**Kick-off: portable 88-key digital piano with folding X-stand and sustain pedal**

Learners and gigging players want a full keyboard that one person can carry, set up in minutes and play sitting or standing. We plan 30,000 sets a year.

**Instrument**
- 88 keys, 162 to 165 mm to the octave. White keys travel 9 to 11 mm at the front and start to move at 0.4 to 0.7 N. A faster stroke sounds louder.
- A 50 N press in mid-keyboard sags the keybed by less than 1 mm.
- At most 1,400 x 300 x 100 mm without its music rest, and at most 11 kg. The full set weighs at most 20 kg.
- Plays through its own loudspeakers in a living room; headphones silence them.
- No fastenings show on the front or the ends.
- It mates with our 12 V, 2 A adapter (5.5 x 2.1 mm plug), 3.5 mm headphones, a USB type B cable and a 6.35 mm pedal plug.

**Stand**
- Carries 45 kg, piano included, spread evenly over its supports.
- Holds the piano's underside from 450 mm or lower to 880 mm or higher, at four heights or more.
- Height is set by hand without tools, with less than 30 N.
- Folds to at most 1,200 mm long.

**Pedal**
- The tip travels 14 to 25 mm at 15 to 40 N, and survives a 250 N stamp.
- Reaches the floor at every height.
- Also works on other makers' instruments, whose pedal contacts may be normally open or normally closed.

**Surroundings:** homes and small stages, dry, on hard floors or carpet.

**Our shop:** we build instruments and their furniture. Our moulding machines take nothing longer than about 350 mm. Final assembly is by hand with ordinary hand tools.

---

**What the stand has to hold**

The stand's load case comes first, because a crossed stand is worst when it is low. I put 1,056 mm between foot and arm axes. Legs at 17.5° to the floor then hold the piano's underside at 1,056·sin 17.5° + 30 = 348 mm; at 55.5° they hold it at 900 mm. At the low step, 45 kg tries to spread the cross with 441 N x 528 mm x cos 17.5° = 222 N·m.

A friction clamp would be stepless. At 45 mm radius and a friction of 0.2 it needs 222/(0.2 x 0.045) = 25 kN of squeeze, which no hand knob gives. So a 10 mm pin drops into a steel disc. It takes 222/0.045 = 4.9 kN, which is 63 MPa in shear and 164 MPa of bearing in the 3 mm disc. It also bends the pin between sleeve and disc, with 4.9 kN x 3.9 mm/98 mm³ = 195 MPa. The pin is hardened bolt steel (640 MPa at class 8.8) and the disc S355. Four holes give 348, 526, 687 and 900 mm. A fifth latches the stand folded, with the pin's tip resting on the leg behind the disc. A spring seats the pin, and a knob draws it 7 mm against about 14 N.

A single cross is lighter than two. But it holds each arm by one saddle 22 mm wide. If half the load bears on the body's front edge, 130 mm out, it prises that joint with 29 N·m, or 2.6 kN at an 11 mm lever. With two crosses, the closer pair of screws is 62 mm apart and the same lean pulls about 220 N on the rear one; a load on the body's back edge pulls about 480 N on the front one. I take two crosses, one behind the other.

The legs are 22 x 30 x 1.5 mm tube. Half of the 222 N·m comes from the arm's side of the pivot and half from the foot's. If one leg takes all of either half beside its pivot hole, where about 1,130 mm³ of section modulus remains, it sees 98 MPa. S355 leaves a factor of 3.6 for knocks and for players who lean on the keys. Arms and feet are round tubes in milled saddles, drawn down by M6 screws. The feet are 455 mm long over their caps, so the body's front and back edges lie at least 55 mm inside the floor contacts, and a downward push there cannot tip the stand forward or back.

**A keybed 1.2 m long on two arms**

The moulding limit rules out a one-piece plastic case, and 88 keys need 1,203 mm. The cabinet is therefore board: 15 mm MDF cheeks, 12 mm panels and a 9 mm bottom. Dowels and glue join the panels to the cheeks, and pine blocks inside take the screws, so the front and ends stay clean.

At the low step the arms stand 1,007 mm apart. With MDF at about 3,000 MPa, a bottom stiff enough by itself would be about 26 mm thick and add some 3.7 kg. A 25 x 15 x 1.5 mm steel tube under the key fronts weighs 1.0 kg and sags 1.4 mm alone under 50 N; with the bottom and front rail bending beside it that is 1.1 mm, and screwed together as one I estimate 0.8 mm. White keys also land on it, through felt.

**Touch without hammers**

Counterweights behind the pivot would feel good. With 60 mm of lever there, each white key needs about 155 g, or 8 kg for 52 keys, which leaves only 3 kg of the mass limit for everything else. Springs do it instead. Each white key's spring pulls 8.6 N at 13 mm behind the pivot, or 112 N·mm. A 15 g steel weight in the key's front and the key's own plastic take back about 30 N·mm, leaving 80/164 = 0.5 N at the front edge. The weight gives the key some inertia.

All keys turn on one 3 mm steel rod. From there to the key's front is 164.5 mm, so a swing of 3.6° gives 10.3 mm of travel. Each key has an open notch and drops onto the rod, so keys can be changed without drawing the rod out. A hook below runs in a slot of the frame, which guides the key and stops its rise against felt. The frame is ABS in four like sections of 297 mm, inside the moulding limit.

Under each key a silicone dome carries two carbon pills, 0.7 and 1.1 mm above their pads. The delay between them gives the loudness. A diode at each of the 176 contacts must keep chords from making false notes; the boards are still drawn bare.

**Sound and sockets**

Two bought 5 W loudspeakers face down through holes in the bottom. The main board carries the sockets along its rear edge, behind one moulded plate. I budget 16 W against the adapter's 24 W.

**A pedal that takes a stamp**

The lever is a 2 mm steel channel, 187 mm from pivot to tip; 5° of swing moves the tip 16.3 mm. A 250 N stamp at the middle of its rounded tip bends it by 28 N·m where it meets its stop, about 190 MPa in S355. The lever lands on a rubber pad, then on hard shoulders, so the microswitch never becomes the stop. A 3 mm steel plate under the ABS base carries the load out to the toe. The microswitch has changeover contacts, and a slide switch picks one to suit the instrument. The cable is 1.5 m long.

**Making it at 30,000 a year**

- Board is sawn, routed and drilled in jigs; corners inside pockets take the cutter's 4 mm radius.
- Keys, frame, plates and pedal housing are injection moulded in ABS, which asks for draft and even walls.
- Stand tubes are sawn, milled, drilled, welded and powder coated. Disc, sole plate and key weights are blanked. Bushes and lock sleeve are cold extruded.
- Caps are pressed in rubber, contact strips in silicone; felts, pads and the fabric-reinforced straps are cut from sheet.
- Loudspeakers, switches, sockets, cables and fasteners are bought.

**Order of assembly**

Weld and coat the stand parts, fit spring, pin and knob to the lock leg while its inner side is still open, bolt the legs into two crosses, then add arms, feet, straps and caps. On the piano's bottom go the frame sections, key bar, felts, contact boards and rod. The keys drop in one by one, black first, and the springs hook on. Loudspeakers and main board follow. The glued cabinet, with its controls fitted, comes down over everything; the bottom is screwed in from below and the socket plate from behind. The pedal is built separately.

**Check against the brief**

- Octave 162 mm: met as drawn, on the lower limit; the frame moulds' tolerance must lie upward. Travel 10.3 mm, within 9 to 11 mm: met. Touch 0.5 N: met by calculation; to be tested.
- Loudness by stroke: to be tested. The 0.4 mm between contacts is small, about 1.4 mm at the key's front. If it proves too small, the pills' gaps must differ more.
- Keybed sag 0.8 mm: an estimate; to be tested. If the screws slip it is 1.1 mm, a miss, and the tube's wall must grow to 2 mm for 0.9 mm.
- Size: met, at 1,235 x 271 x 90 mm over the power switch, volume knob and screw heads.
- Mass: about 9.3 kg for the piano and 16.9 kg for the set by estimate; to be weighed.
- Loudspeakers in a living room, and their silencing by headphones: to be tested. Adapter and sockets: the plate has their openings, but only the pedal socket is drawn; the others must be added to the model, and all are to be tested.
- Hidden fastenings: met on front and ends; screws show on the control strip, back and underside.
- Stand load: lock pin, disc and legs hold by calculation; welds, saddles and lock sleeve are to be proof-loaded.
- Height 348 to 900 mm in four steps: met. Pull of 14 N at the knob: met, with the piano lifted off. The hand under the arm must also lift about half the stand's own weight, some 33 N: missed by calculation; to be tested. Before release a spring at the pivot must take off some 10 N, which asks for 10 N x 528 mm x cos 17.5° = 5 N·m at the low step. Its wire, its anchors and its pull over the whole swing have to be worked out, and the model doesn't have it yet.
- Folded length 1,088 mm: met, and the disc's fifth hole latches it folded.
- Pedal travel 16.3 mm: met. Force: met by calculation; to be tested. It starts at 18 N at the tip and ends at 22 N; 20 mm behind the tip it starts at 20 N. The swing squeezes the spring by 1.9 mm and adds those 4 N. A spring wound 2 mm shorter would lower both by about as much, and its 14 N at the start would narrowly miss. Stamp: to be tested.
- Pedal reach: met, with 1.5 m of cable from a socket at most 923 mm up. Both contact types: met.
- Set-up in minutes, and grip of the rubber caps and soles on carpet and hard floors: to be tested. Final assembly by screw, snap, glue and rivet suits hand tools.

Some compromises remain. Seated players like key tops at 720 to 750 mm, and the third step gives 737 mm. Five holes 21° apart, from 408 to 971 mm, would offer only 632 and 787 mm, and a hole between those two would overlap them. At the top of that pattern the arms would also be only 479 mm apart, and about 60 N on an end key could lift the far end. I gave up that height for tall standing players and stop at 900 mm, where the arms are 598 mm apart and clear the screw heads underneath. Loose, the piano would still tip there at about 90 N, and a falling piano can hurt, so two straps tie it down. Plain rubber would stretch; these have polyester fabric in them. Three nuts at each end of the bottom lie within 1 mm of the straps' 84 mm reach at all four heights; at the top step the straps lead outward, with their screws put in from the other face. With the stand's weight tied on, tipping takes about 160 N. The straps' hold and a lean on an end have to be tested there. A light lean can reach 160 N, so this stays open: legs some 110 mm longer would stand wider, still fold within 1,200 mm, and have to be worked out. The arm caps reach only 7 mm under the body's front and back edges, so it must be laid on centrally until longer caps are drawn, which release must wait for. The pedal cable hangs free and turns down from its straight plug on about 40 mm radius; 6 mm would be tight for 3.5 mm cable.

design.py (build123d, millimetres) builds the pieces and their assembly, and ends with product, the parts list, where each made piece names the folder of its shop programs. Part 1 of 2:

FILE: design.py
"""88-key digital piano on a double X-stand, with sustain pedal."""
from math import atan, cos, degrees, radians, sin, tan

from build123d import *


# ---- Stand. A frame has X along the pivot and Z along its legs, toward the arm.
LEG_W, LEG_H, LEG_WALL, LEG_R = 22, 30, 1.5, 2
LEG_SPAN, LEG_SHORT = 1056, 5  # from foot axis to arm axis; the horns end short of both
SLOPE = 38.5  # of the legs, from the floor, at the seated height
WIDE, NARROW = 110, 62  # between a frame's legs, at its two ends
FOOT_D, FOOT_L, ARM_D, ARM_L, TUBE_WALL = 25, 449, 22, 330, 1.5
SUNK_HEAD, SINK_D = 13.44, 15.4
LINER_D, LINER_BORE, LINER_L, LINER_SINK = 12, 6.6, 25, 11.4  # a liner spreads each screw's pull over both walls of the tube
END_PLATE, END_PLATE_R, PLATE_DROP = (18.6, 26.6, 6), 2.5, 21  # its middle below the tube's axis: clear of the liner, so that only the saddle bears
PLUG_WELD, PLUG_WELD_STEP = 5, 9  # two in each narrow face of a leg hold an end plate
FOOT_CAP_D, FOOT_CAP_L, ARM_CAP_D, ARM_CAP_L, CAP_END, CAP_GRIP = 32, 31, 28, 42, 3, 0.8
BUSH_D, PIVOT_HOLE, BUSH_PROUD, BUSH_BEVEL, WASHER_D, WASHER_T = 14, 8.4, 0.3, 1.2, 24, 2  # each lock nut draws two bushes snug on a nylon washer
DISC_D, DISC_T, DISC_OFF = 96, 3, 16
LOCK_R, LOCK_HOLE, LOCK_SLOPES = 45, 10.4, (2, 17.5, 28, 38.5, 55.5)  # folded, then four heights, 348 to 900
SLEEVE_D, SLEEVE_L, STEM_HOLE, LOCK_PULL = 14, 24, 6.4, 7
PIN_D, PIN_NOSE, PIN_L, PIN_THREAD, PIN_OUT = 10, 15, 46, 19, 6.5
KNOB_D, KNOB_H, KNOB_HUB, JAM_NUT_H = 37, 19, 3.5, 5.2
STRAP_W, STRAP_T, STRAP_L, STRAP_DROOP = 24, 2, 96, 30
STRAP_TAIL, STRAP_CURL, STRAP_LAP, STRAP_FOLD, STRAP_FLAP, STRAP_RIVET, STRAP_GAP = 73, 5, 14, 3, 38, 28, 0.04
STRAP_HOLES, STRAP_HOLE, STRAP_XS = (-66, -51, -36, -21), 4.5, (-43, -135)
LEG_X = (WIDE + NARROW) / 4
LINER_DROP = (SINK_D - LINER_SINK) / 2
SPLAY = degrees(atan((WIDE - NARROW) / 4 / (LEG_SPAN / 2 - PLATE_DROP)))
BUSH_L = LEG_W + 2 * BUSH_PROUD
FRAME_STEP = BUSH_L + DISC_T + WASHER_T
ARM_X = -36  # both arms lie in line under the piano
PIVOT_Z = FOOT_CAP_D / 2 + LEG_SPAN / 2 * sin(radians(SLOPE))
ARM_Y, ARM_Z = LEG_SPAN / 2 * cos(radians(SLOPE)), 2 * PIVOT_Z - FOOT_CAP_D / 2
LOCK_ANGLES = [180 - 2 * slope for slope in LOCK_SLOPES]
SLEEVE_X = LEG_X - LOCK_R * tan(radians(SPLAY)) - LEG_W / 2

# ---- Cabinet. X runs from its back to the player, Z from its underside.
LENGTH, DEPTH, HEIGHT = 1235, 266, 80
CHEEK_T, PANEL_T, BOTTOM_T = 15, 12, 9
CHEEK_LINE = [(0, 0, 0), (DEPTH, 0, 0), (DEPTH, 51.5, 16), (122, 70.5, 30), (105, HEIGHT, 10), (0, HEIGHT, 0)]  # x, z, radius
INNER = LENGTH - 2 * CHEEK_T
TOP_W, TOP_Z, RAIL_H, NAME_Z, FELT_T = 104, 66, 37, 52.5, 2
DOWEL_D, DOWEL_L, DOWEL_IN = 6, 30, 10
REAR_DOWELS = [(PANEL_T / 2, z) for z in (17, 49)]
TOP_DOWELS = [(x, TOP_Z + PANEL_T / 2) for x in (24, 88)]
RAIL_DOWELS = [(DEPTH - PANEL_T / 2, z) for z in (10, 27)]
BLOCK, BLOCK_YS, END_BLOCK_Y, BLOCK_SCREW, BLOCK_PILOT = (21, 50, 15), (-400, -135, 135, 400), 575, 13, (2, 9.5)  # blocks and their screws
BAR, BAR_WALL, BAR_X, BAR_L, BAR_YS = (25, 15), 1.5, 220, INNER - 5, (-540, *BLOCK_YS, 540)  # a steel tube under the key fronts stiffens the keybed
SPEAKERS, SPEAKER_W, SPEAKER_PITCH, SPEAKER_RING = [(42, -545), (42, 545)], 52, 42, (51, 46, 1.2)  # loudspeakers
GASKET_W, GASKET_HOLE, GASKET_T = 56, 45, 4  # spacers stop the loudspeaker when its ring has squeezed the foam by 30%
SOUND_HOLE, SOUND_STEP = 4.5, 7
VENTS, VENT_L, VENT_W = [(206, -560), (206, 560)], 70, 6
TEE_NUTS = [(55, y) for y in (-420, -383, -330, 330, 383, 420)]  # at each height, one lies a strap's reach from its arm
REST_D, REST_W, REST_LEAN, REST_LEG, REST_R, REST_ARCH, REST_PEG = 4, 320, 29, 84, 12, 18, 16
REST_X, SOCKET_D, SOCKET_L, SOCKET_RIM = 20, 8, 16, (7, 1.5)  # sockets
GROOVE_X, GROOVE, GROOVE_DEPTH = 33, (10, 480), 5  # in the top, for the foot of a score

# ---- Key action, in the cabinet's X and Z
KEYS, OCTAVE, KEY_GAP, KEY_WALL, KEY_ROOF = 88, 162, 1, 1.5, 2
PITCH, WHITE = OCTAVE / 12, OCTAVE / 7
NATURALS = {0: "C", 2: "D", 4: "E", 5: "F", 7: "G", 9: "A", 11: "B"}
ACTION_Y = round((9 + KEYS / 2) * PITCH - (5 + 52 / 2) * WHITE, 1)  # centres the white keys between the cheeks
KEY_LOW, KEY_TOP, SHARP_TOP, SHARP_W, NECK_W, KEY_SWING = 38, 50, 60, 11.5, 7, 3.6
SPRING_X, ROD_X, NECK_X, SHARP_X, DOME_X, SHARP_END, KEY_END = 75, 88, 100, 106, 135, 200, 252.5
SPRING_WEB, SPRING_EYE = 1.6, 2  # each hook goes through an eye and round the web behind it, in key and deck alike
TAIL_X, EYE_X = SPRING_X - SPRING_WEB / 2, SPRING_X + (SPRING_WEB + SPRING_EYE) / 2
ROD_D, ROD_L, ROD_Z, ROD_BARB = 3, INNER - 1, 43, 0.7
TOE_X, HOOK_X, HOOK_END, HOOK_T, TOE_H = 182.5, 192, 198, 2, 3.5
SHARP_FOOT, SCREW_RELIEF = 2.7, (9, 2.5)  # a black key's walls reach down to its felt; all keys clear the contact boards' screws
WEIGHT, WEIGHT_X, SHARP_WEIGHT, SHARP_WEIGHT_X = (30, 16, 4, 2), 231, (30, 6, 4, 2), 164
SECTION_KEYS, DECK_X, DECK_LOW, DECK_TOP = 22, TAIL_X, 23.5, 26
KEY_SPRING_Z, KEY_SPRING_L = DECK_LOW - 0.5, KEY_TOP - DECK_LOW + 1  # to the middle of each hook's wire, beyond the far face of its web
KEY_SPRING, SHARP_SPRING = (0.6, 4.5, KEY_SPRING_L), (0.5, 4.5, KEY_SPRING_L)  # wire, outside, fitted length
SECTION_L, TOE_Z = SECTION_KEYS * PITCH, DECK_LOW - FELT_T
FOOT_XS, FOOT_Y, CROSS_RIBS, KEEPER_YS = (95, 177), 10 * PITCH, 6, (-9 * PITCH, 0, 9 * PITCH)
STOP_X, STOP_W = 185, 8
KEY_FELT, UPPER_FELT = (STOP_W, INNER - 1, FELT_T), (STOP_W, 4 * SECTION_L - 1, FELT_T)
LOWER_FELT, LOWER_X, FRONT_FELT, FRONT_X = (12, UPPER_FELT[1], 3), 183, (18, BAR_L, 5), 222.5  # black keys land on the deck, white keys on the bar
PCB_T, CONTACT_Z, CONTACT_W, CONTACT_X, CONTACT_SCREWS = 1.6, 28.5, 54, 139, (44, 16 * PITCH)
STRIP_KEYS, STRIP_W, MAT_T, SKIRT, SKIRT_H, SKIRT_T, AIR_GROOVE = 11, 24, 1.2, 2, 4, 0.5, (1.6, 0.4)
DOME, DOME_H, PILL_D, PILL_H, PILL_STEP, PILL_GAPS, CUP_D, CUP_T = (15, 7.5), 7, 3, 1, 7, (1.1, 0.7), 4.8, 0.4
PEG_D, PEG_L, BARB_D, STRIP_PEGS = 2, 3.2, 2.8, (18, 3 * PITCH, 2, 4)
RIBBON_X, KEY_PLUG = 106, (-22, SECTION_L / 2)

# ---- Electronics, in the cabinet
MAIN, MAIN_AT, MAIN_SCREWS, SPACER_D, SPACER_H = (62, 140), (33.5, 245), (34, 130), 6, 4
MAIN_SHIFT = 9  # of its screws, toward the front
MAIN_Z = BOTTOM_T + SPACER_H
PLUGS = {"bass": (26, -42), "treble": (26, -12), "panel": (9, -65), "left": (27, 45), "right": (27, 54), "switch": (2, 65)}  # on the main board
# y on the board, axis above it, opening: 5.5 x 2.1 barrel, USB type B, low-profile 3.5 jack (6 high), 6.35 jack
POWER, USB, PHONES, PEDAL_JACK = (52, 5.5, 10), (26, 5.5, 13), (-18, 3, 8.6), (-46, 8.5, 11.4)
JACK_TAGS, TAG_HOLE, JACK_PEGS, PEG_HOLE = [(22, -6.35), (22, 0), (22, 6.35)], 1.5, [(3, -7), (3, 7)], 1.9
PLATE_Y, PLATE_L, PLATE_H, PLATE_T, PLATE_SCREWS = 262, 208, 44, 2, (192, 22)
NOTCH, REBATE, ROCKER_AT, ROCKER_TILT, ROCKER_TABS = (176, 38), (PLATE_L + 0.4, PLATE_H + 0.2), (333, 24), 10, (0, 7)
STRIP_AT, CONTROL, CONTROL_SCREWS, CONTROL_PILOT, WINDOW = (69, 0), (52, 240), (32, 222), 10.2, (42, 200)
PANEL, PANEL_SCREWS, PANEL_DROP, PANEL_PLUG = (38, 190), (28, 178), 10, (0, 88)
VOLUME_D, VOLUME_H, VOLUME_ROOF, VOLUME_Y, BUTTONS_Y, BUTTONS = 20, 9, 1.5, -68, 42, (15, 16, 2, 4)
DISPLAY_Y, DISPLAY, DISPLAY_H = -22, (13.6, 41), 11.2  # window; the display stands 7 high on socket strips of 4.2, so that its face fills it
POT_BUSH, POT_SHAFT = (7, 5), (6, 10)  # 9 mm potentiometer with an M7 bush
POT_PINS, POT_LUGS, POT_HOLES = [(2.5 * k, -7.5) for k in (-1, 0, 1)], [(-4.8, 0), (4.8, 0)], (1.1, 2.2)
BUTTON, BUTTON_PROUD, BUTTON_STROKE, BUTTON_MAT, MAT_PEGS = (6, 8), 2, 1.2, (32, 66), (27, 32, 2, 2)
CONTROL_Z, CONTROL_SEAT = TOP_Z + PANEL_T, (CONTROL[0] + 0.4, CONTROL[1] + 0.4)
GATE_RELIEF, GATE_ROOM = (10, 16), 0.8  # the seat stands back from the vestige of the strip's gate
GATE_RELIEF_AT = (STRIP_AT[0] - CONTROL[0] / 2 - GATE_ROOM + GATE_RELIEF[0] / 2, STRIP_AT[1])

# ---- Pedal. X runs from its back to the toe.
PEDAL_AT, PEDAL_L, PEDAL_W, PEDAL_WALL = (70, 131, 0), 250, 76, 2.5
RIM_Z, PEDAL_DECK, TOE_TOP, HEEL_R, TOE_R, COVER_L, COVER_TOP = 3, 21, 12, 6, 25, 119, 60.5
COVER_SECTION = [(37, PEDAL_DECK), (36.8, 28.5), (33, 50.5), (22, COVER_TOP)]  # half width, z
COVER_SIDE = [(1, PEDAL_DECK), (COVER_L, PEDAL_DECK), (109, COVER_TOP), (10, COVER_TOP), (4, 50.5)]
RECESS_X, RECESS, POLARITY_Z, POLARITY_EARS, POLARITY_RUN = 36, (20, 24, 2), 51, 15, 3
SOLE, SOLE_XS, SOLE_PLATE_T, SOLE_INSET = (22, 48, 4, 6), (27, 226), 3, PEDAL_WALL + 0.5  # the plate carries the foot's load out to the toe
PEDAL_SCREWS, POST_TOP = [(x, y) for x in (12, 80) for y in (-23.5, 23.5)], 33
LEVER_AT, LEVER_RISE, LEVER_SWING, AXLE_D, AXLE_L = (55, 0, 35.5), 2, 5, 5, 40  # pivot
LEVER_L, LEVER_TAIL, LEVER_W, LEVER_TIP, LEVER_TOP, LEVER_T, LEVER_R = 187, 9, 28, 38, 11, 2, 4.5
LEVER_RIM = [(-LEVER_TAIL, -7), (8, -7), (18, -1.5), (66, -1.5), (120, 2.5), (LEVER_L + 1, 2.5)]
PEDAL_SPRING_X, PEDAL_SPRING = 77, (2.3, 17, 24)  # wire, outside, fitted length
BUMPER, BUMPER_AT, PAD, PAD_ARM = (10, 30, 10), (100, 0, 48), (10, 18, 2), 57  # upper and lower stop; the lever's flat roof lands on the pad
PAD_AT = Pos(*LEVER_AT) * Rot(0, LEVER_SWING - LEVER_RISE, 0) * Pos(PAD_ARM, 0, LEVER_TOP - LEVER_T - PAD[2])
SHOULDER_W, SHOULDER_Z = 30, 30.3  # once the pad has given 0.4, the lever's rims meet the anvil's shoulders, before the switch is solid
SWITCH_AT, SWITCH_T, SWITCH_PITCH = (96, 31.2), 6.4, 9.5
GRIP_W, GRIP_H, PLUG_L = 7, 8, 28  # the cable's strain relief and plug
CABLE = [(-228, 200, 699), (-240, 204, 670), (-248, 232, 600), (-243, 270, 530), (-224, 280, 470), (-180, 238, 420), (-134, 130, 389), (-148, -35, 358),
         (-156, -80, 311), (-135, -50, 247), (-83, 85, 199), (-61, 120, 158), (-48, 85, 115), (-35, -20, 96), (-1, -65, 103), (20, -55, 72),
         (17, 20, 33), (25, 60, 30), (35, 94, 14), (55, 124, 24)]  # 1.5 m, to reach the floor from the highest step

CUT, UP = Mode.SUBTRACT, (Align.CENTER, Align.CENTER, Align.MIN)


def block(x0, x1, y0, y1, z0, z1, draft=0, mode=Mode.ADD):
    """A box that narrows by the draft from z0 toward z1."""
    with Locations(Location(((x0 + x1) / 2, (y0 + y1) / 2, z0), (0 if z1 > z0 else 180, 0, 0))):
        lean, w, h = abs(z1 - z0) * tan(radians(draft)), abs(x1 - x0), abs(y1 - y0)
        return Wedge(w, abs(z1 - z0), h, lean, lean, w - lean, h - lean, rotation=(90, 0, 0), align=(Align.CENTER, Align.MIN, Align.CENTER), mode=mode)


def posts(points, d, z0, z1, draft=0, mode=Mode.ADD):
    """Round bosses or holes that narrow by the draft from z0 toward z1."""
    with Locations(*[Location((x, y, z0), (0 if z1 > z0 else 180, 0, 0)) for x, y in points]):
        if draft:
            return Cone(d / 2, d / 2 - abs(z1 - z0) * tan(radians(draft)), abs(z1 - z0), align=UP, mode=mode)
        return Cylinder(d / 2, abs(z1 - z0), align=UP, mode=mode)


def drill(holes):
    """Holes given as (mouth, direction, diameter, depth)."""
    for at, along, d, depth in holes:
        with Locations(Plane(at, z_dir=along)):
            Cylinder(d / 2, depth, align=UP, mode=CUT)


def grid(centre, dx, dy, nx=2, ny=2):
    return [(centre[0] + (i - (nx - 1) / 2) * dx, centre[1] + (j - (ny - 1) / 2) * dy) for i in range(nx) for j in range(ny)]


def turned(*profile):
    """A solid of revolution about Z, from (radius, z) points."""
    with BuildPart() as part:
        with BuildSketch(Plane.XZ):
            Polygon(*profile, align=None)
        revolve(axis=Axis.Z)
    return part.part


def ring(outer, bore, length):
    return turned((bore / 2, 0), (outer / 2, 0), (outer / 2, length), (bore / 2, length))


def coil(wire, outer, length):
    return ring(outer, outer - 2 * wire, length)


def slab(x, y, z, radius=0):
    with BuildPart() as part:
        with BuildSketch():
            RectangleRounded(x, y, radius) if radius else Rectangle(x, y)
        extrude(amount=z)
    return part.part


# ================================================================ Stand
SADDLES = [(-LEG_SPAN / 2, FOOT_D), (LEG_SPAN / 2, ARM_D)]  # place along the frame, diameter


def across_leg(holes):
    """Holes through a leg's wide faces, square to the frame."""
    square = Plane.XY.rotated((0, -SPLAY, 0))
    return [(square.from_local_coords((z * tan(radians(SPLAY)) - LEG_W / 2 - 1, 0, z)), square.x_dir, d, LEG_W + 2) for z, d in holes]


def leg_holes(lock=False):
    """The seats of bush and sleeve, and the holes for the plug welds."""
    welds = [((x, -LEG_H / 2, z), (0, 1, 0), PLUG_WELD, LEG_H) for x, z in grid((0, 0), PLUG_WELD_STEP, LEG_SPAN - 2 * PLATE_DROP)]
    return across_leg([(0, BUSH_D + 0.2)] + [(LOCK_R, SLEEVE_D + 0.2)] * lock) + welds


def make_leg(lock=False):
    with BuildPart() as leg:
        with BuildSketch():
            RectangleRounded(LEG_W, LEG_H, LEG_R)
            RectangleRounded(LEG_W - 2 * LEG_WALL, LEG_H - 2 * LEG_WALL, LEG_R - LEG_WALL, mode=CUT)
        extrude(amount=LEG_SPAN / 2 - LEG_SHORT, both=True)
        drill(leg_holes(lock) + across_leg(SADDLES))
    return leg.part


def make_lock_leg():
    return make_leg(lock=True)


def make_end_plate():
    with BuildPart() as plate:
        add(slab(*END_PLATE, END_PLATE_R))
        Hole(6 / 2)  # M6
    return plate.part


TUBES = {"Wide foot": (FOOT_D, FOOT_L, WIDE, 0), "Narrow foot": (FOOT_D, FOOT_L, NARROW, 0),  # diameter, length, screws apart, their middle
         "Wide arm": (ARM_D, ARM_L, WIDE, -FRAME_STEP - ARM_X), "Narrow arm": (ARM_D, ARM_L, NARROW, -ARM_X)}


def make_tube(name):
    d, length, apart, middle = TUBES[name]
    with BuildPart() as tube:
        with BuildSketch(Plane.YZ):
            Circle(d / 2)
            Circle(d / 2 - TUBE_WALL, mode=CUT)
        extrude(amount=length / 2, both=True)
        with Locations(*[(middle + s * apart / 2, 0, d / 2) for s in (-1, 1)]):
            CounterSinkHole(LINER_D / 2 + 0.1, SINK_D / 2, d, 90)
    return tube.part


def make_screw_liner():
    with BuildPart() as liner:
        posts([(0, 0)], LINER_D, 0, -LINER_L)
        CounterSinkHole(LINER_BORE / 2, LINER_SINK / 2, LINER_L, 90)
    return liner.part


def bush_line(length):
    """The outside of a pivot bush, bevelled at both ends for its welds."""
    r = BUSH_D / 2
    return [(r - BUSH_BEVEL, 0), (r, BUSH_BEVEL), (r, length - BUSH_BEVEL), (r - BUSH_BEVEL, length)]


def make_bush(length):
    return turned((PIVOT_HOLE / 2, 0), *bush_line(length), (PIVOT_HOLE / 2, length))


def make_arm_cap():
    with BuildPart() as cap:
        Cylinder(ARM_CAP_D / 2, ARM_CAP_L, align=UP)
        fillet(cap.edges().sort_by(Axis.Z)[-1], 2)
        with PolarLocations(ARM_CAP_D / 2, 28, 180 / 28):
            Box(1.2, 1.2, ARM_CAP_L, align=UP, mode=CUT)
        Cylinder((ARM_D - CAP_GRIP) / 2, ARM_CAP_L - CAP_END, align=UP, mode=CUT)
    return cap.part


def make_foot_cap():
    with BuildPart() as cap:
        Cone(FOOT_CAP_D / 2 - 1.5, FOOT_CAP_D / 2, FOOT_CAP_L / 2, align=UP)
        with BuildSketch(Plane.XY.offset(FOOT_CAP_L / 2)):
            RegularPolygon(FOOT_CAP_D / 2, 16, major_radius=False, rotation=180 / 16)
        extrude(amount=FOOT_CAP_L / 2)
        chamfer(cap.edges().group_by(Axis.Z)[-1], 1.5)
        Cylinder((FOOT_D - CAP_GRIP) / 2, FOOT_CAP_L - CAP_END, align=UP, mode=CUT)
    return cap.part


DISC_CENTRE = Vector(DISC_OFF, 0).rotate(Axis.Z, -(LOCK_ANGLES[0] + LOCK_ANGLES[-1]) / 2)
DISC_HOLES = [(Vector(0, 0), BUSH_D + 0.2)] + [(Vector(LOCK_R, 0).rotate(Axis.Z, -a), LOCK_HOLE) for a in LOCK_ANGLES]


def make_lock_disc():
    with BuildPart() as disc:
        with Locations(DISC_CENTRE):
            Cylinder(DISC_D / 2, DISC_T, align=UP)
        drill([(at, (0, 0, 1), d, DISC_T) for at, d in DISC_HOLES])
    return disc.part


PIN_STOP, SPRING_SEAT = PIN_NOSE - PIN_OUT + LOCK_PULL, SLEEVE_L - 2
SLEEVE_LINE = [(PIN_D / 2 + 0.1, 0), (SLEEVE_D / 2, 0), (SLEEVE_D / 2, SLEEVE_L), (STEM_HOLE / 2, SLEEVE_L), (STEM_HOLE / 2, SPRING_SEAT),
               (4.5, SPRING_SEAT), (4.5, PIN_STOP), (PIN_D / 2 + 0.1, PIN_STOP)]
PIN_LINE = [(0, 0), (PIN_D / 2 - 1, 0), (PIN_D / 2, 1), (PIN_D / 2, PIN_NOSE), (3, PIN_NOSE), (3, PIN_L), (0, PIN_L)]  # M6 stem
LOCK_SPRING = (0.7, 8.4, SPRING_SEAT - PIN_NOSE + PIN_OUT)  # wire, outside, fitted length


def make_lock_sleeve():
    return turned(*SLEEVE_LINE)


def make_lock_pin():
    return turned(*PIN_LINE)

def make_lock_knob():
    top = KNOB_HUB + KNOB_H
    with BuildPart() as knob:
        posts([(0, 0)], KNOB_D, KNOB_HUB, top, 1.5)
        fillet(knob.edges().sort_by(Axis.Z)[-1], 2)
        with PolarLocations(KNOB_D / 2, 40):
            block(-0.6, 0.6, -0.45, 0.45, KNOB_HUB + 2, top, -0.6, CUT)
            block(-1.1, 0, -0.45, 0.45, top, KNOB_HUB + 2, 0.6, CUT)
        posts([(0, 0)], KNOB_D - 6, KNOB_HUB, top - 2.5, 1.5, CUT)
        posts([(0, 0)], 13.5, top - 2.5, 0, 1)
        posts([(0, 0)], 6.9, 0, top - 2.5, 0.6, CUT)  # seat of the M6 insert
    return knob.part

def make_strap():
    r, t, w = ARM_D / 2, STRAP_T, STRAP_W
    with BuildPart() as strap:
        with BuildSketch(Plane.YZ):  # round the arm, and back under itself
            with BuildLine():
                m, f = r + t / 2, STRAP_FOLD + t / 2
                Line((STRAP_L, m), (0, m))
                CenterArc((0, 0), m, 90, 270)
                Line((m, 0), (m, m - t - STRAP_GAP - f))
                CenterArc((m + f, m - t - STRAP_GAP - f), f, 180, -90)
                Line((m + f, m - t - STRAP_GAP), (STRAP_FLAP, m - t - STRAP_GAP))
            trace(line_width=t)
        extrude(amount=w / 2, both=True)
        with BuildSketch(Plane.XZ.offset(-STRAP_L)):  # the tail, curled under
            with BuildLine():
                c = STRAP_CURL + t / 2
                Line((0, m), (-STRAP_TAIL, m))
                CenterArc((-STRAP_TAIL, m - c), c, 90, 180)
                Line((-STRAP_TAIL, m - 2 * c), (STRAP_LAP - STRAP_TAIL, m - 2 * c))
            trace(line_width=t)
        extrude(amount=w)
        posts([(x, STRAP_L - w / 2) for x in STRAP_HOLES], STRAP_HOLE, r + t, -r, mode=CUT)
        posts([(0, STRAP_RIVET)], 4, r + t, 0, mode=CUT)
    return strap.part


# ================================================================ Cabinet
def end_holes(points):
    return [((x, s * INNER / 2, z), (0, -s, 0), DOWEL_D, DOWEL_L - DOWEL_IN + 1) for x, z in points for s in (-1, 1)]


def on_wall(x, y, inward, upright=1):
    """The place of a block: the middle of its glued face."""
    return Plane((x, y, BOTTOM_T + BLOCK[2] / 2), inward, (0, 0, upright)).location


BLOCKS = {"Rear panel": [on_wall(PANEL_T, y, (1, 0, 0)) for y in BLOCK_YS],
          "Front rail": [on_wall(DEPTH - PANEL_T, y, (-1, 0, 0), 1 if y > 0 else -1) for y in (-END_BLOCK_Y, *BLOCK_YS, END_BLOCK_Y)],
          **{cheek: [on_wall(PANEL_T + 1 + BLOCK[1] / 2, -s * INNER / 2, (0, s, 0), -s)] for cheek, s in (("Bass cheek", 1), ("Treble cheek", -1))}}


def block_pilots(wall):
    return [((place * Pos(0, BLOCK_SCREW, 0)).position, -Plane(place).x_dir, *BLOCK_PILOT) for place in BLOCKS[wall]]


CHEEK_PILOTS = [(mouth.X, mouth.Z) for mouth, *_ in block_pilots("Bass cheek")]


def cheek_outline():
    with BuildSketch() as outline:
        Polygon(*[p[:2] for p in CHEEK_LINE], align=None)
        for x, z, r in CHEEK_LINE:
            if r:
                fillet(outline.vertices().sort_by_distance((x, z))[0], r)
    return outline.sketch


def make_cheek(side):
    """Side 1 is the bass cheek, -1 the treble; the inner face lies on z = 0."""
    with BuildPart() as cheek:
        extrude(cheek_outline(), side * CHEEK_T, dir=(0, 0, 1))
        posts(REAR_DOWELS + TOP_DOWELS + RAIL_DOWELS, DOWEL_D, 0, side * (DOWEL_IN + 1), mode=CUT)
        posts(CHEEK_PILOTS, BLOCK_PILOT[0], 0, side * BLOCK_PILOT[1], mode=CUT)
    return cheek.part


PLATE_HOLES = grid((PLATE_Y, PLATE_H / 2), *PLATE_SCREWS)
REAR_HOLES = end_holes(REAR_DOWELS) + block_pilots("Rear panel") + [((PLATE_T, y, z), (1, 0, 0), 2, 8) for y, z in PLATE_HOLES]
RAIL_HOLES = end_holes(RAIL_DOWELS) + block_pilots("Front rail")
BLOCK_HOLES = [((BLOCK[0] / 2, 0, -BLOCK[2] / 2), (0, 0, 1), 2.5, BLOCK[2]), ((BLOCK[0], BLOCK_SCREW, 0), (-1, 0, 0), 3.2, BLOCK[0])]
BAR_HOLES = [((0, y, 0), (0, 0, 1), 2.7, BAR_WALL) for y in BAR_YS]
REST_SOCKETS = [(REST_X, s * REST_W / 2) for s in (-1, 1)]
SECTION_YS = [ACTION_Y + (k - 1.5) * SECTION_L for k in range(4)]
FRAME_SCREWS = [(x, y + s * FOOT_Y) for y in SECTION_YS for x in FOOT_XS for s in (-1, 1)]
BAR_SCREWS = [(BAR_X, y) for y in BAR_YS]
BOTTOM_SCREWS = [tuple((place * Pos(BLOCK[0] / 2, 0, 0)).position)[:2] for places in BLOCKS.values() for place in places]
SPEAKER_HOLES = grid((0, 0), SPEAKER_PITCH, SPEAKER_PITCH)
SPEAKER_SCREWS = [(x + u, y + v) for x, y in SPEAKERS for u, v in SPEAKER_HOLES]
SPACERS = grid((MAIN_AT[0] + MAIN_SHIFT, MAIN_AT[1]), *MAIN_SCREWS)
SOUND_FIELD = [(0, 0)] + [(n * SOUND_STEP * cos(radians(60 * k / n)), n * SOUND_STEP * sin(radians(60 * k / n))) for n in (1, 2, 3) for k in range(6 * n)]
BOTTOM_HOLES = [("Screw holes", FRAME_SCREWS + BAR_SCREWS + BOTTOM_SCREWS, 4, BOTTOM_T), ("Seats for the tee nuts", TEE_NUTS, 6.5, BOTTOM_T),  # places, diameter, depth
                ("Pilots for speakers and main board", SPEAKER_SCREWS + SPACERS, 2, 7.8)]
BOTTOM = (DEPTH - 2 * PANEL_T - 1, INNER - 1)
CUTTER_R = 4


def make_rear_panel():
    with BuildPart() as panel:
        block(0, PANEL_T, -INNER / 2, INNER / 2, 0, TOP_Z)
        for length, height, depth in ((*NOTCH, PANEL_T), (*REBATE, PLATE_T)):
            with BuildSketch(Plane.YZ), Locations((PLATE_Y, 0)):
                RectangleRounded(length, 2 * height, CUTTER_R)
            extrude(amount=depth, mode=CUT)
        drill(REAR_HOLES)
    return panel.part


def make_top_panel():
    with BuildPart() as panel:
        block(0, TOP_W, -INNER / 2, INNER / 2, TOP_Z, CONTROL_Z)
        for middle, size, depth in ((STRIP_AT, WINDOW, PANEL_T), (STRIP_AT, CONTROL_SEAT, PLATE_T), (GATE_RELIEF_AT, GATE_RELIEF, PLATE_T),
                                    ((GROOVE_X, 0), GROOVE, GROOVE_DEPTH)):
            with BuildSketch(Plane.XY.offset(CONTROL_Z)), Locations(middle):
                RectangleRounded(*size, CUTTER_R)
            extrude(amount=-depth, mode=CUT)
        posts(REST_SOCKETS, SOCKET_D, CONTROL_Z, TOP_Z, mode=CUT)
        posts(grid(STRIP_AT, *CONTROL_SCREWS), 2, CONTROL_Z, CONTROL_Z - CONTROL_PILOT, mode=CUT)
        drill(end_holes(TOP_DOWELS))
    return panel.part


def make_front_rail():
    with BuildPart() as rail:
        block(DEPTH - PANEL_T, DEPTH, -INNER / 2, INNER / 2, 0, RAIL_H)
        drill(RAIL_HOLES)
    return rail.part


def make_name_board():
    with BuildPart() as board:
        block(TOP_W - PANEL_T, TOP_W, -INNER / 2, INNER / 2, NAME_Z, TOP_Z)
    return board.part


def make_block():
    with BuildPart() as piece:
        Box(*BLOCK, align=(Align.MIN, Align.CENTER, Align.CENTER))
        drill(BLOCK_HOLES)
        with Locations(Plane(BLOCK_HOLES[1][0], z_dir=(1, 0, 0))):
            CounterSinkHole(3.2 / 2, 3, BLOCK[0], 90)
    return piece.part


def make_key_bar():
    with BuildPart() as bar:
        with BuildSketch(Plane.XZ), Locations((0, BAR[1] / 2)):
            RectangleRounded(*BAR, BAR_WALL + 0.5)
            RectangleRounded(BAR[0] - 2 * BAR_WALL, BAR[1] - 2 * BAR_WALL, 0.5, mode=CUT)
        extrude(amount=BAR_L / 2, both=True)
        drill(BAR_HOLES)
    return bar.part


def make_bottom():
    with BuildPart() as bottom:
        with BuildSketch():
            with Locations((DEPTH / 2, 0)):
                Rectangle(*BOTTOM)
            with Locations(*VENTS):
                SlotOverall(VENT_L, VENT_W, mode=CUT)
        extrude(amount=BOTTOM_T)
        for _, points, d, depth in BOTTOM_HOLES:
            posts(points, d, BOTTOM_T, BOTTOM_T - depth, mode=CUT)
        with Locations(*SPEAKERS):
            posts(SOUND_FIELD, SOUND_HOLE, BOTTOM_T, 0, mode=CUT)
    return bottom.part


def make_gasket():
    with BuildPart() as gasket:
        add(slab(GASKET_W, GASKET_W, GASKET_T, 4))
        posts([(0, 0)], GASKET_HOLE, 0, GASKET_T, mode=CUT)
        posts(SPEAKER_HOLES, SPACER_D, 0, GASKET_T, mode=CUT)
    return gasket.part


def make_rest_socket():
    return turned((0, -SOCKET_L), (SOCKET_D / 2 - 0.18, -SOCKET_L), (SOCKET_D / 2 - 0.03, 0), (SOCKET_RIM[0], 0), SOCKET_RIM, (REST_D / 2 + 0.25, SOCKET_RIM[1]),
                  (REST_D / 2 + 0.1, 2 - SOCKET_L), (0, 2 - SOCKET_L))


REST_EASE = 10  # straight between corner and arch
REST_ARCH_R = (REST_W / 2 - REST_R * (1 - sin(radians(REST_ARCH))) - REST_EASE * cos(radians(REST_ARCH))) / sin(radians(REST_ARCH))


def make_music_rest():
    with BuildPart() as rest:
        with BuildLine() as path:
            peg = Line((0, -REST_W / 2, 0), (0, -REST_W / 2, REST_PEG))
            lean = Vector(-sin(radians(REST_LEAN)), 0, cos(radians(REST_LEAN)))
            knee = TangentArc(peg @ 1, peg @ 1 + (Vector(0, 0, 1) + lean) * REST_R * tan(radians(REST_LEAN / 2)), tangent=peg % 1)
            leg = Line(knee @ 1, knee @ 1 + lean * REST_LEG)
            rise = lean * sin(radians(REST_ARCH)) + Vector(0, cos(radians(REST_ARCH)), 0)
            corner = TangentArc(leg @ 1, leg @ 1 + (lean + rise) * REST_R * tan(radians(45 - REST_ARCH / 2)), tangent=lean)
            ease = Line(corner @ 1, corner @ 1 + rise * REST_EASE)
            mirror(about=Plane.XZ)
            TangentArc(ease @ 1, ((ease @ 1).X, -(ease @ 1).Y, (ease @ 1).Z), tangent=rise)
        with BuildSketch(Plane((0, -REST_W / 2, 0))):
            Circle(REST_D / 2)
        sweep(path=path.wire())
    return rest.part


# ================================================================ Key action
def key_name(n):
    return {0: "Low A key", KEYS - 1: "Top C key"}.get(n) or NATURALS.get((n + 9) % 12, "Sharp") + " key"


KEY_SHAPES = {key_name(n): n for n in range(KEYS)}


def key_sides(n):
    """The y of both sides of a key's tail and of its head, from its own centre line."""
    note = (n + 9) % 12
    if note not in NATURALS:
        return (-SHARP_W / 2, SHARP_W / 2), None
    low = list(NATURALS).index(note) * WHITE - (note + 0.5) * PITCH
    head, half = (low + KEY_GAP / 2, low + WHITE - KEY_GAP / 2), (PITCH - KEY_GAP) / 2
    return (head[0] if note in (0, 5) or n == 0 else -half, head[1] if note in (4, 11) or n == KEYS - 1 else half), head


def key_body(n, wall=0, roof=0):
    """The outside of a key, or with wall and roof its hollow."""
    tail, head = key_sides(n)
    sides = []
    for k, s in ((0, -1), (1, 1)):
        side = [(TAIL_X - wall, s * NECK_W / 2), (NECK_X + wall, s * NECK_W / 2), (NECK_X + wall, tail[k])]
        if head and abs(head[k] - tail[k]) > 0.1:
            side += [(SHARP_END + 1.5 + wall, tail[k]), (SHARP_END + 1.5 + wall, head[k])]
        side.append(((KEY_END if head else SHARP_END) - wall, side[-1][1]))
        sides.append([(x, y - s * wall) for x, y in side])
    with BuildPart() as body:
        with BuildSketch(Plane.XY.offset(KEY_LOW)):
            Polygon(*sides[0], *sides[1][::-1], align=None)
        extrude(amount=KEY_TOP - roof - KEY_LOW)
        draft(body.faces().filter_by(Plane.XY, reverse=True), Plane.XY.offset(KEY_LOW), 1)
        if not head:
            for z, x0, x1, w in ((KEY_TOP, SHARP_X, SHARP_END - 0.3, SHARP_W - 0.6), (SHARP_TOP, SHARP_X + 1, SHARP_END - 6, SHARP_W - 2)):
                with BuildSketch(Plane.XY.offset(z - roof)), Locations(((x0 + x1) / 2, 0)):
                    Rectangle(x1 - x0 - 2 * wall, w - 2 * wall)
            loft(ruled=True)
        if not wall:
            fillet(body.edges().group_by(Axis.Z)[-1], 0.5 if head else 1.2)
    return body.part


def toe_window(n):
    """The room over a hook's toe, in X and Z."""
    return (TOE_X - 1, HOOK_X), (TOE_Z, KEY_LOW - SHARP_FOOT * (n in SHARPS))


def make_key(name):
    n, ceiling = KEY_SHAPES[name], KEY_TOP - KEY_ROOF
    (x0, x1), (z0, z1) = toe_window(n)
    with BuildPart() as key:
        add(key_body(n))
        with BuildPart(mode=CUT):
            add(key_body(n, KEY_WALL, KEY_ROOF))
            block(DOME_X - 0.6, DOME_X + 0.6, -WHITE, WHITE, KEY_LOW, SHARP_TOP, -0.6, CUT)  # a cross presses the dome; a white key's runs on to the hook
            block(DOME_X - DOME[0] / 2, TOE_X if n in WHITES else DOME_X + DOME[0] / 2, -0.6, 0.6, KEY_LOW, SHARP_TOP, -0.6, CUT)
            block(TOE_X - 0.5, SHARP_END - 1, -HOOK_T / 2, HOOK_T / 2, KEY_LOW, SHARP_TOP, -0.6, CUT)  # rib over the hook
        block(TOE_X, HOOK_END, -HOOK_T / 2, HOOK_T / 2, KEY_LOW, TOE_Z - TOE_H, 0.6)
        block(x0, x1, -HOOK_T, HOOK_T, z0, z1, mode=CUT)
        if n in SHARPS:
            with Locations(*grid((LOWER_X, 0), 0, SHARP_W - KEY_WALL, 1, 2)):
                block(-LOWER_FELT[0] / 2, LOWER_FELT[0] / 2, -KEY_WALL / 2, KEY_WALL / 2, KEY_LOW, z1, 1)
        for s in (-1, 1):
            with Locations((CONTACT_X + CONTACT_SCREWS[0] / 2, 0)):
                block(-SCREW_RELIEF[0] / 2, SCREW_RELIEF[0] / 2, s * HOOK_T, s * WHITE, KEY_LOW, KEY_LOW + SCREW_RELIEF[1], 20, CUT)
        with BuildSketch(Plane.XZ):
            Polygon((TAIL_X, KEY_LOW), (SPRING_X + 7, KEY_LOW), (SPRING_X + 3, ceiling), (TAIL_X, ceiling), align=None)  # room for the spring
            with Locations((ROD_X, ROD_Z)):  # an open notch: the key drops onto the rod, and its spring keeps it there
                r, drop = ROD_D / 2 + 0.1, KEY_LOW - ROD_Z
                Circle(r)
                Polygon((-r, 0), (-r - 0.4, drop), (r + 0.4, drop), (r, 0), align=None)
        extrude(amount=NECK_W, both=True, mode=CUT)
        posts([(EYE_X, 0)], SPRING_EYE, ceiling, KEY_TOP, mode=CUT)
    return key.part


def make_key_spring(wire, outer, length):
    r, start = (outer - wire) / 2, 0.8 * (outer - wire)
    with BuildPart() as spring:
        add(Pos(0, 0, start) * coil(wire, outer, length - 2 * start))
        with BuildSketch(Plane.XY.offset(r)), Locations((r, 0)):
            Circle(wire / 2)
        hook = revolve(axis=Axis((0, 0, r), (0, 1, 0)), revolution_arc=240)
        mirror(hook, Plane.XY.offset(length / 2))
        Box(2 * outer, 2 * outer, length, align=UP, mode=Mode.INTERSECT)
    return spring.part


def keeper_windows(mode):
    for y in KEEPER_YS:
        block(ROD_X - 4, ROD_X + 2, y - 2.6, y + 2.6, DECK_LOW, ROD_Z + ROD_D / 2 - 0.2, 1, mode)


def make_key_frame():
    half, keys = SECTION_L / 2 - 0.2, [y for _, y in grid((0, 0), 0, PITCH, 1, SECTION_KEYS)]
    feet, seats = [(x, s * FOOT_Y) for x in FOOT_XS for s in (-1, 1)], grid((CONTACT_X, 0), *CONTACT_SCREWS)
    with BuildPart() as frame:
        with BuildSketch(Plane.XY.offset(DECK_LOW)):
            with Locations(((DECK_X + SHARP_END) / 2, 0)):
                Rectangle(SHARP_END - DECK_X, 2 * half)
            with Locations(*[(EYE_X, y) for y in keys]):
                Circle(SPRING_EYE / 2, mode=CUT)
            with Locations(*[(SHARP_END, y) for y in keys]):
                Rectangle(2 * (SHARP_END - HOOK_X + 2.5), HOOK_T + 0.3, mode=CUT)  # guides for the hooks
            with Locations((RIBBON_X, 0)):
                RectangleRounded(6, 26, 2, mode=CUT)
        extrude(amount=DECK_TOP - DECK_LOW)
        block(SPRING_X + 4, SPRING_X + 6, -half, half, DECK_LOW, BOTTOM_T + 6, 0.6)
        block(FOOT_XS[1] - 1, FOOT_XS[1] + 1, -half, half, DECK_LOW, BOTTOM_T, 0.6)
        for _, y in grid((0, 0), 0, 2 * FOOT_Y / (CROSS_RIBS - 1), 1, CROSS_RIBS):
            block(DECK_X + 1, FOOT_XS[1], y - 1, y + 1, DECK_LOW, BOTTOM_T, 0.6)
        posts(feet, 7.6, DECK_LOW, BOTTOM_T, 0.6)
        posts(feet, 2.9, BOTTOM_T, DECK_LOW, 0.6, CUT)
        block(DOME_X - 1, DOME_X + 1, -half, half, DECK_TOP, CONTACT_Z)  # bears the board under the domes
        posts(seats, 6.5, DECK_TOP, CONTACT_Z)
        posts(seats, 6.5, DECK_LOW, DECK_LOW - 3)
        posts(seats, 2.3, CONTACT_Z, DECK_LOW - 3, mode=CUT)
        with Locations(*[(ROD_X, y) for y in keys]):  # a cradle for the rod inside each key
            block(-5, 5, -1.85, 1.85, DECK_TOP, ROD_Z + 2.5, 0.6)
        with BuildSketch(Plane.XZ), Locations((ROD_X, ROD_Z + 2)):
            SlotCenterToCenter(4, ROD_D + 0.1, rotation=90)
        extrude(amount=half, both=True, mode=CUT)
        with Locations(*[(ROD_X + ROD_D / 2, y) for y in KEEPER_YS]):  # the rod snaps in from above, under barbs with a lead-in
            block(-ROD_BARB - 0.2, 2.8, -1.7, 1.7, DECK_TOP, ROD_Z + 2, 0.6)
            block(-ROD_BARB, 2.6, -1.5, 1.5, ROD_Z + 2, ROD_Z + 4.5, 22)
        keeper_windows(CUT)
    return frame.part


def mat(size, centres, top, height, pegs):
    """Silicone keys on thin skirts, with a groove that vents each row, and barbed pegs."""
    def layer(wider, *args, **words):
        block(-top[0] / 2 - wider, top[0] / 2 + wider, -top[1] / 2 - wider, top[1] / 2 + wider, *args, **words)
    lean, shank = degrees(atan(SKIRT / (SKIRT_H - MAT_T))), PEG_D / 2 + 0.1
    barbed = turned((0, -PEG_L), (PEG_D / 2 - 0.3, -PEG_L), (BARB_D / 2, -PCB_T), (shank, -PCB_T), (shank, 0), (0, 0))
    with BuildPart() as sheet:
        add(slab(*size, MAT_T))
        with Locations(*centres):
            layer(0, SKIRT_H, height)
            layer(SKIRT, MAT_T, SKIRT_H, lean)
            layer(SKIRT - SKIRT_T, MAT_T, SKIRT_H, lean, CUT)
            layer(SKIRT - SKIRT_T, 0, MAT_T, mode=CUT)
        with Locations(*{(x, 0) for x, _ in centres}):
            Box(AIR_GROOVE[0], size[1], AIR_GROOVE[1], align=UP, mode=CUT)
        with Locations(*grid((0, 0), *pegs)):
            add(barbed)
    return sheet.part


def make_contact_strip():
    """Each pill hangs in a thin cup, which folds up once it has landed."""
    domes, r = grid((0, 0), 0, PITCH, 1, STRIP_KEYS), PILL_D / 2
    cups = [turned((0, gap), (r, gap), (r, gap + PILL_H), (CUP_D / 2 + CUP_T, SKIRT_H), (CUP_D / 2, SKIRT_H), (r - CUP_T, gap + PILL_H), (0, gap + PILL_H)) for gap in PILL_GAPS]
    with BuildPart() as strip:
        add(mat((STRIP_W, STRIP_KEYS * PITCH - 0.4), domes, DOME, DOME_H, STRIP_PEGS))
        for x, cup in zip((-PILL_STEP / 2, PILL_STEP / 2), cups):
            with Locations(*[(x, y) for _, y in domes]):
                add(cup)
                posts([(0, 0)], CUP_D, SKIRT_H, DOME_H, mode=CUT)
    return strip.part

def make_button_mat():
    buttons = grid((0, 0), *BUTTONS)
    with BuildPart() as sheet:
        add(mat(BUTTON_MAT, buttons, BUTTON, PANEL_DROP + PLATE_T + BUTTON_PROUD, MAT_PEGS))
        posts(buttons, PILL_D, SKIRT_H, BUTTON_STROKE)
    return sheet.part


# ================================================================ Boards and panels
# size, and holes as (places, diameter), about each board's middle
CONTACT_BOARD = (CONTACT_W, 2 * SECTION_L - 1), [([p for s in (-1, 1) for p in grid((0, s * SECTION_L / 2), *CONTACT_SCREWS)], 3.2),
                 ([p for at in grid((DOME_X - CONTACT_X, 0), 0, STRIP_KEYS * PITCH, 1, 4) for p in grid(at, *STRIP_PEGS)], PEG_D)]
MAIN_BOARD = MAIN, [(grid((MAIN_SHIFT, 0), *MAIN_SCREWS), 3.2)]

PANEL_BOARD = PANEL, [(grid((0, 0), *PANEL_SCREWS), 3.2), (grid((0, BUTTONS_Y), *MAT_PEGS), PEG_D)]


def make_board(size, holes):
    with BuildPart() as board:
        add(slab(*size, PCB_T))
        for points, d in holes:
            posts(points, d, 0, PCB_T, mode=CUT)
    return board.part


def make_main_board():
    return make_board(MAIN, MAIN_BOARD[1] + [([(x - MAIN[0] / 2, y + PEDAL_JACK[0]) for x, y in points], d) for points, d in ((JACK_TAGS, TAG_HOLE), (JACK_PEGS, PEG_HOLE))])


def make_panel_board():
    return make_board(PANEL, PANEL_BOARD[1] + [([(x, y + VOLUME_Y) for x, y in points], d) for points, d in ((POT_PINS, POT_HOLES[0]), (POT_LUGS, POT_HOLES[1]))])


def make_control_strip():
    with BuildPart() as strip:
        add(slab(*CONTROL, PLATE_T, 4))
        posts(grid((0, 0), *PANEL_SCREWS), 6.4, 0, -PANEL_DROP, 1)
        posts(grid((0, 0), *PANEL_SCREWS), 2.4, -PANEL_DROP, 0.4, 0.6, CUT)
        posts(grid((0, 0), *CONTROL_SCREWS), 3.3, 0, PLATE_T, mode=CUT)
        posts([(0, VOLUME_Y)], POT_BUSH[0] + 0.3, 0, PLATE_T, mode=CUT)
        with BuildSketch():
            with Locations((0, DISPLAY_Y)):
                RectangleRounded(*DISPLAY, 0.5)
            with Locations(*grid((0, BUTTONS_Y), *BUTTONS)):
                RectangleRounded(BUTTON[0] + 0.8, BUTTON[1] + 0.8, 0.5)
        extrude(amount=PLATE_T, mode=CUT)
    return strip.part


def make_volume_knob():
    roof = VOLUME_H - VOLUME_ROOF
    with BuildPart() as knob:
        posts([(0, 0)], VOLUME_D, 0, VOLUME_H, 2)
        fillet(knob.edges().sort_by(Axis.Z)[-1], 1)
        posts([(0, 0)], VOLUME_D - 3.5, 0, roof, 2, CUT)
        posts([(0, 0)], 8.8, roof, roof - 4.5, 1)
        posts([(0, 0)], POT_SHAFT[0] - 0.2, roof, roof - 4.5, mode=CUT)  # springs the split, splined 6 mm shaft together
        block(-8, -3, -0.5, 0.5, VOLUME_H, VOLUME_H - 0.4, mode=CUT)  # pointer
    return knob.part


def make_socket_plate():
    """Lies in the cabinet's Y and Z."""
    with BuildPart() as plate:
        with BuildSketch():
            with Locations((PLATE_Y, PLATE_H / 2)):
                RectangleRounded(PLATE_L, PLATE_H, CUTTER_R)
            with Locations(*PLATE_HOLES):
                Circle(3.3 / 2, mode=CUT)
            for socket in (POWER, USB, PHONES, PEDAL_JACK):
                with Locations((MAIN_AT[1] + socket[0], MAIN_Z + PCB_T + socket[1])):
                    RectangleRounded(socket[2], 12, 1, mode=CUT) if socket in (POWER, USB) else Circle(socket[2] / 2, mode=CUT)
            with Locations(ROCKER_AT):
                Rectangle(19.4, 13, mode=CUT)  # cut-out of a 21 x 15 rocker switch in a 2 mm panel
        extrude(amount=PLATE_T)
    return plate.part


# ================================================================ Pedal
def pedal_plan(inset):
    with BuildSketch() as plan:
        with Locations((PEDAL_L / 2, 0)):
            Rectangle(PEDAL_L - 2 * inset, PEDAL_W - 2 * inset)
        fillet(plan.vertices().group_by(Axis.X)[-1], TOE_R - inset)
        fillet(plan.vertices().group_by(Axis.X)[0], HEEL_R - inset)
    return plan.sketch


def base_body(wall=0):
    with BuildPart() as body:
        extrude(Pos(0, 0, RIM_Z) * pedal_plan(wall), PEDAL_DECK - RIM_Z - wall, taper=1.5)
        with BuildSketch(Plane.XZ):
            Polygon((COVER_L, PEDAL_DECK - wall), (PEDAL_L, TOE_TOP - wall), (PEDAL_L, PEDAL_DECK), align=None)
        extrude(amount=PEDAL_W, both=True, mode=CUT)
    return body.part


SWITCH_SCREWS = [(SWITCH_AT[0] + s * SWITCH_PITCH / 2, SWITCH_AT[1]) for s in (-1, 1)]
BASE_HOLES = [((LEVER_AT[0], -AXLE_L / 2, LEVER_AT[2]), (0, 1, 0), AXLE_D + 0.2, AXLE_L)] + [((x, -AXLE_L / 2, z), (0, 1, 0), 1.8, AXLE_L / 2) for x, z in SWITCH_SCREWS]
PLATE_TOP = SOLE[2] + SOLE_PLATE_T


def make_pedal_base():
    x, _, z = LEVER_AT
    with BuildPart() as base:
        add(base_body())
        with BuildPart(mode=CUT):
            add(base_body(PEDAL_WALL))
            for y in (-LEVER_W / 2, LEVER_W / 2):
                block(0, PEDAL_L, y - 0.7, y + 0.7, PLATE_TOP, PEDAL_DECK, -0.6, CUT)
            for u in (x, COVER_L, 170, 220):
                block(u - 0.7, u + 0.7, -PEDAL_W / 2, PEDAL_W / 2, PLATE_TOP, PEDAL_DECK, -0.6, CUT)
            posts(PEDAL_SCREWS, 7.4, PLATE_TOP, PEDAL_DECK, -0.6, CUT)
        posts(PEDAL_SCREWS, 7.6, PEDAL_DECK, POST_TOP, 0.6)
        posts(PEDAL_SCREWS, 4.4, PLATE_TOP, POST_TOP, 0.6, CUT)
        for s in (-1, 1):  # lugs for the pin
            block(x - 9, x + 9, s * (LEVER_W / 2 + 0.2), s * (LEVER_W / 2 + 4.4), PEDAL_DECK, z + 8, 0.6)
        block(SWITCH_AT[0] - 8, SWITCH_AT[0] + 8, -SWITCH_T / 2 - 3, 0.1 - SWITCH_T / 2, PEDAL_DECK, SWITCH_AT[1] + 3, 0.6)
        for u, v in SWITCH_SCREWS:
            block(u - 2.2, u + 2.2, -SWITCH_T / 2 - 7, -SWITCH_T / 2 - 1, PEDAL_DECK, v + 2.5, 0.6)
        u, _, seat = PAD_AT.position
        with Locations((u, 0)):  # a hollow anvil stands on the ribs and reaches up into the lever
            for w, top in ((SHOULDER_W, SHOULDER_Z), (PAD[1], seat + 1)):
                block(-PAD[0] / 2, PAD[0] / 2, -w / 2, w / 2, top, PEDAL_DECK, -1)
            for w, top in ((SHOULDER_W - 2, SHOULDER_Z), (PAD[1], seat)):
                block(2 - PAD[0] / 2, PAD[0] / 2 - 2, 2 - w / 2, w / 2 - 2, PEDAL_DECK - PEDAL_WALL, top - PEDAL_WALL, 1, CUT)
        with Locations(PAD_AT):
            Box(PAD[0] + 2, PAD[1] + 2, PAD[2], align=UP, mode=CUT)
        posts([(PEDAL_SPRING_X, 0)], 12, PEDAL_DECK, z + 2, 1)
        posts([(PEDAL_SPRING_X, 0)], 8.4, z + 2, PEDAL_DECK, 1, CUT)
        drill(BASE_HOLES)
    return base.part


def cover_body(wall=0):
    with BuildPart() as body:
        for plane, line, mode in ((Plane.YZ, COVER_SECTION + [(-y, z) for y, z in COVER_SECTION[::-1]], Mode.ADD), (Plane.XZ, COVER_SIDE, Mode.INTERSECT)):
            with BuildSketch(plane):
                Polygon(*line, align=None)
                if wall:
                    offset(amount=-wall, kind=Kind.INTERSECTION)
            extrude(amount=COVER_L, both=True, mode=mode)
        if wall:
            extrude(body.faces().sort_by(Axis.Z)[0], wall, taper=-1)
    return body.part


def make_pedal_cover():
    floor, ears = COVER_TOP - RECESS[2], grid((RECESS_X, 0), 0, POLARITY_EARS, 1, 2)
    x0, x1, y = RECESS_X - RECESS[0] / 2, RECESS_X + RECESS[0] / 2, RECESS[1] / 2
    with BuildPart() as cover:
        add(cover_body())
        with BuildPart(mode=CUT):
            add(cover_body(PEDAL_WALL))
            posts(PEDAL_SCREWS, 7, POST_TOP, COVER_TOP, -0.6, CUT)
            block(x0 - 2, x1 + 2, -y - 2, y + 2, floor - 2, COVER_TOP, mode=CUT)
            posts(ears, 4.8, POLARITY_Z, floor, -1, CUT)
            for s in (-1, 1):  # ribs shut the lever's pin in
                block(LEVER_AT[0] - 0.7, LEVER_AT[0] + 0.7, s * (AXLE_L / 2 + 0.6), s * PEDAL_W / 2, LEVER_AT[2] - 4, COVER_TOP, -0.6, CUT)
        posts(PEDAL_SCREWS, 2.9, POST_TOP, COVER_TOP - 6, 0.6, CUT)
        posts(ears, 1.8, POLARITY_Z, floor - 1, 0.6, CUT)
        block(x0, x1, -y, y, COVER_TOP, floor, mode=CUT)
        block(RECESS_X - 2, RECESS_X + 2, -3.5, 3.5, floor, floor - 2, mode=CUT)
        block(COVER_L - 12, COVER_L + 2, -16, 16, PEDAL_DECK, 50, 1, CUT)  # mouth for the lever
        block(0, 6, -GRIP_W / 2 - 0.1, GRIP_W / 2 + 0.1, PEDAL_DECK, PEDAL_DECK + GRIP_H, 1, CUT)
    return cover.part


def lever_body(wall=0, low=-12):
    """The drawn shape before its rim is trimmed; with wall, the room inside it."""
    w, r = LEVER_W / 2 - wall, LEVER_TIP / 2 - wall
    with BuildPart() as body:
        with BuildSketch(Plane.XY.offset(low)) as plan:
            with BuildLine():
                FilletPolyline((-LEVER_TAIL - 5, w), (65, w), (LEVER_L - 35, r), (LEVER_L - LEVER_TIP / 2, r), radius=200)
                mirror(about=Plane.XZ)
                RadiusArc((LEVER_L - LEVER_TIP / 2, r), (LEVER_L - LEVER_TIP / 2, -r), r)
                Line((-LEVER_TAIL - 5, w), (-LEVER_TAIL - 5, -w))
            make_face()
        extrude(amount=LEVER_TOP - wall - low, dir=(0, 0, 1))
        fillet(body.edges().group_by(Axis.Z)[-1].sort_by(Axis.X)[1:], LEVER_R - wall)
    return body.part
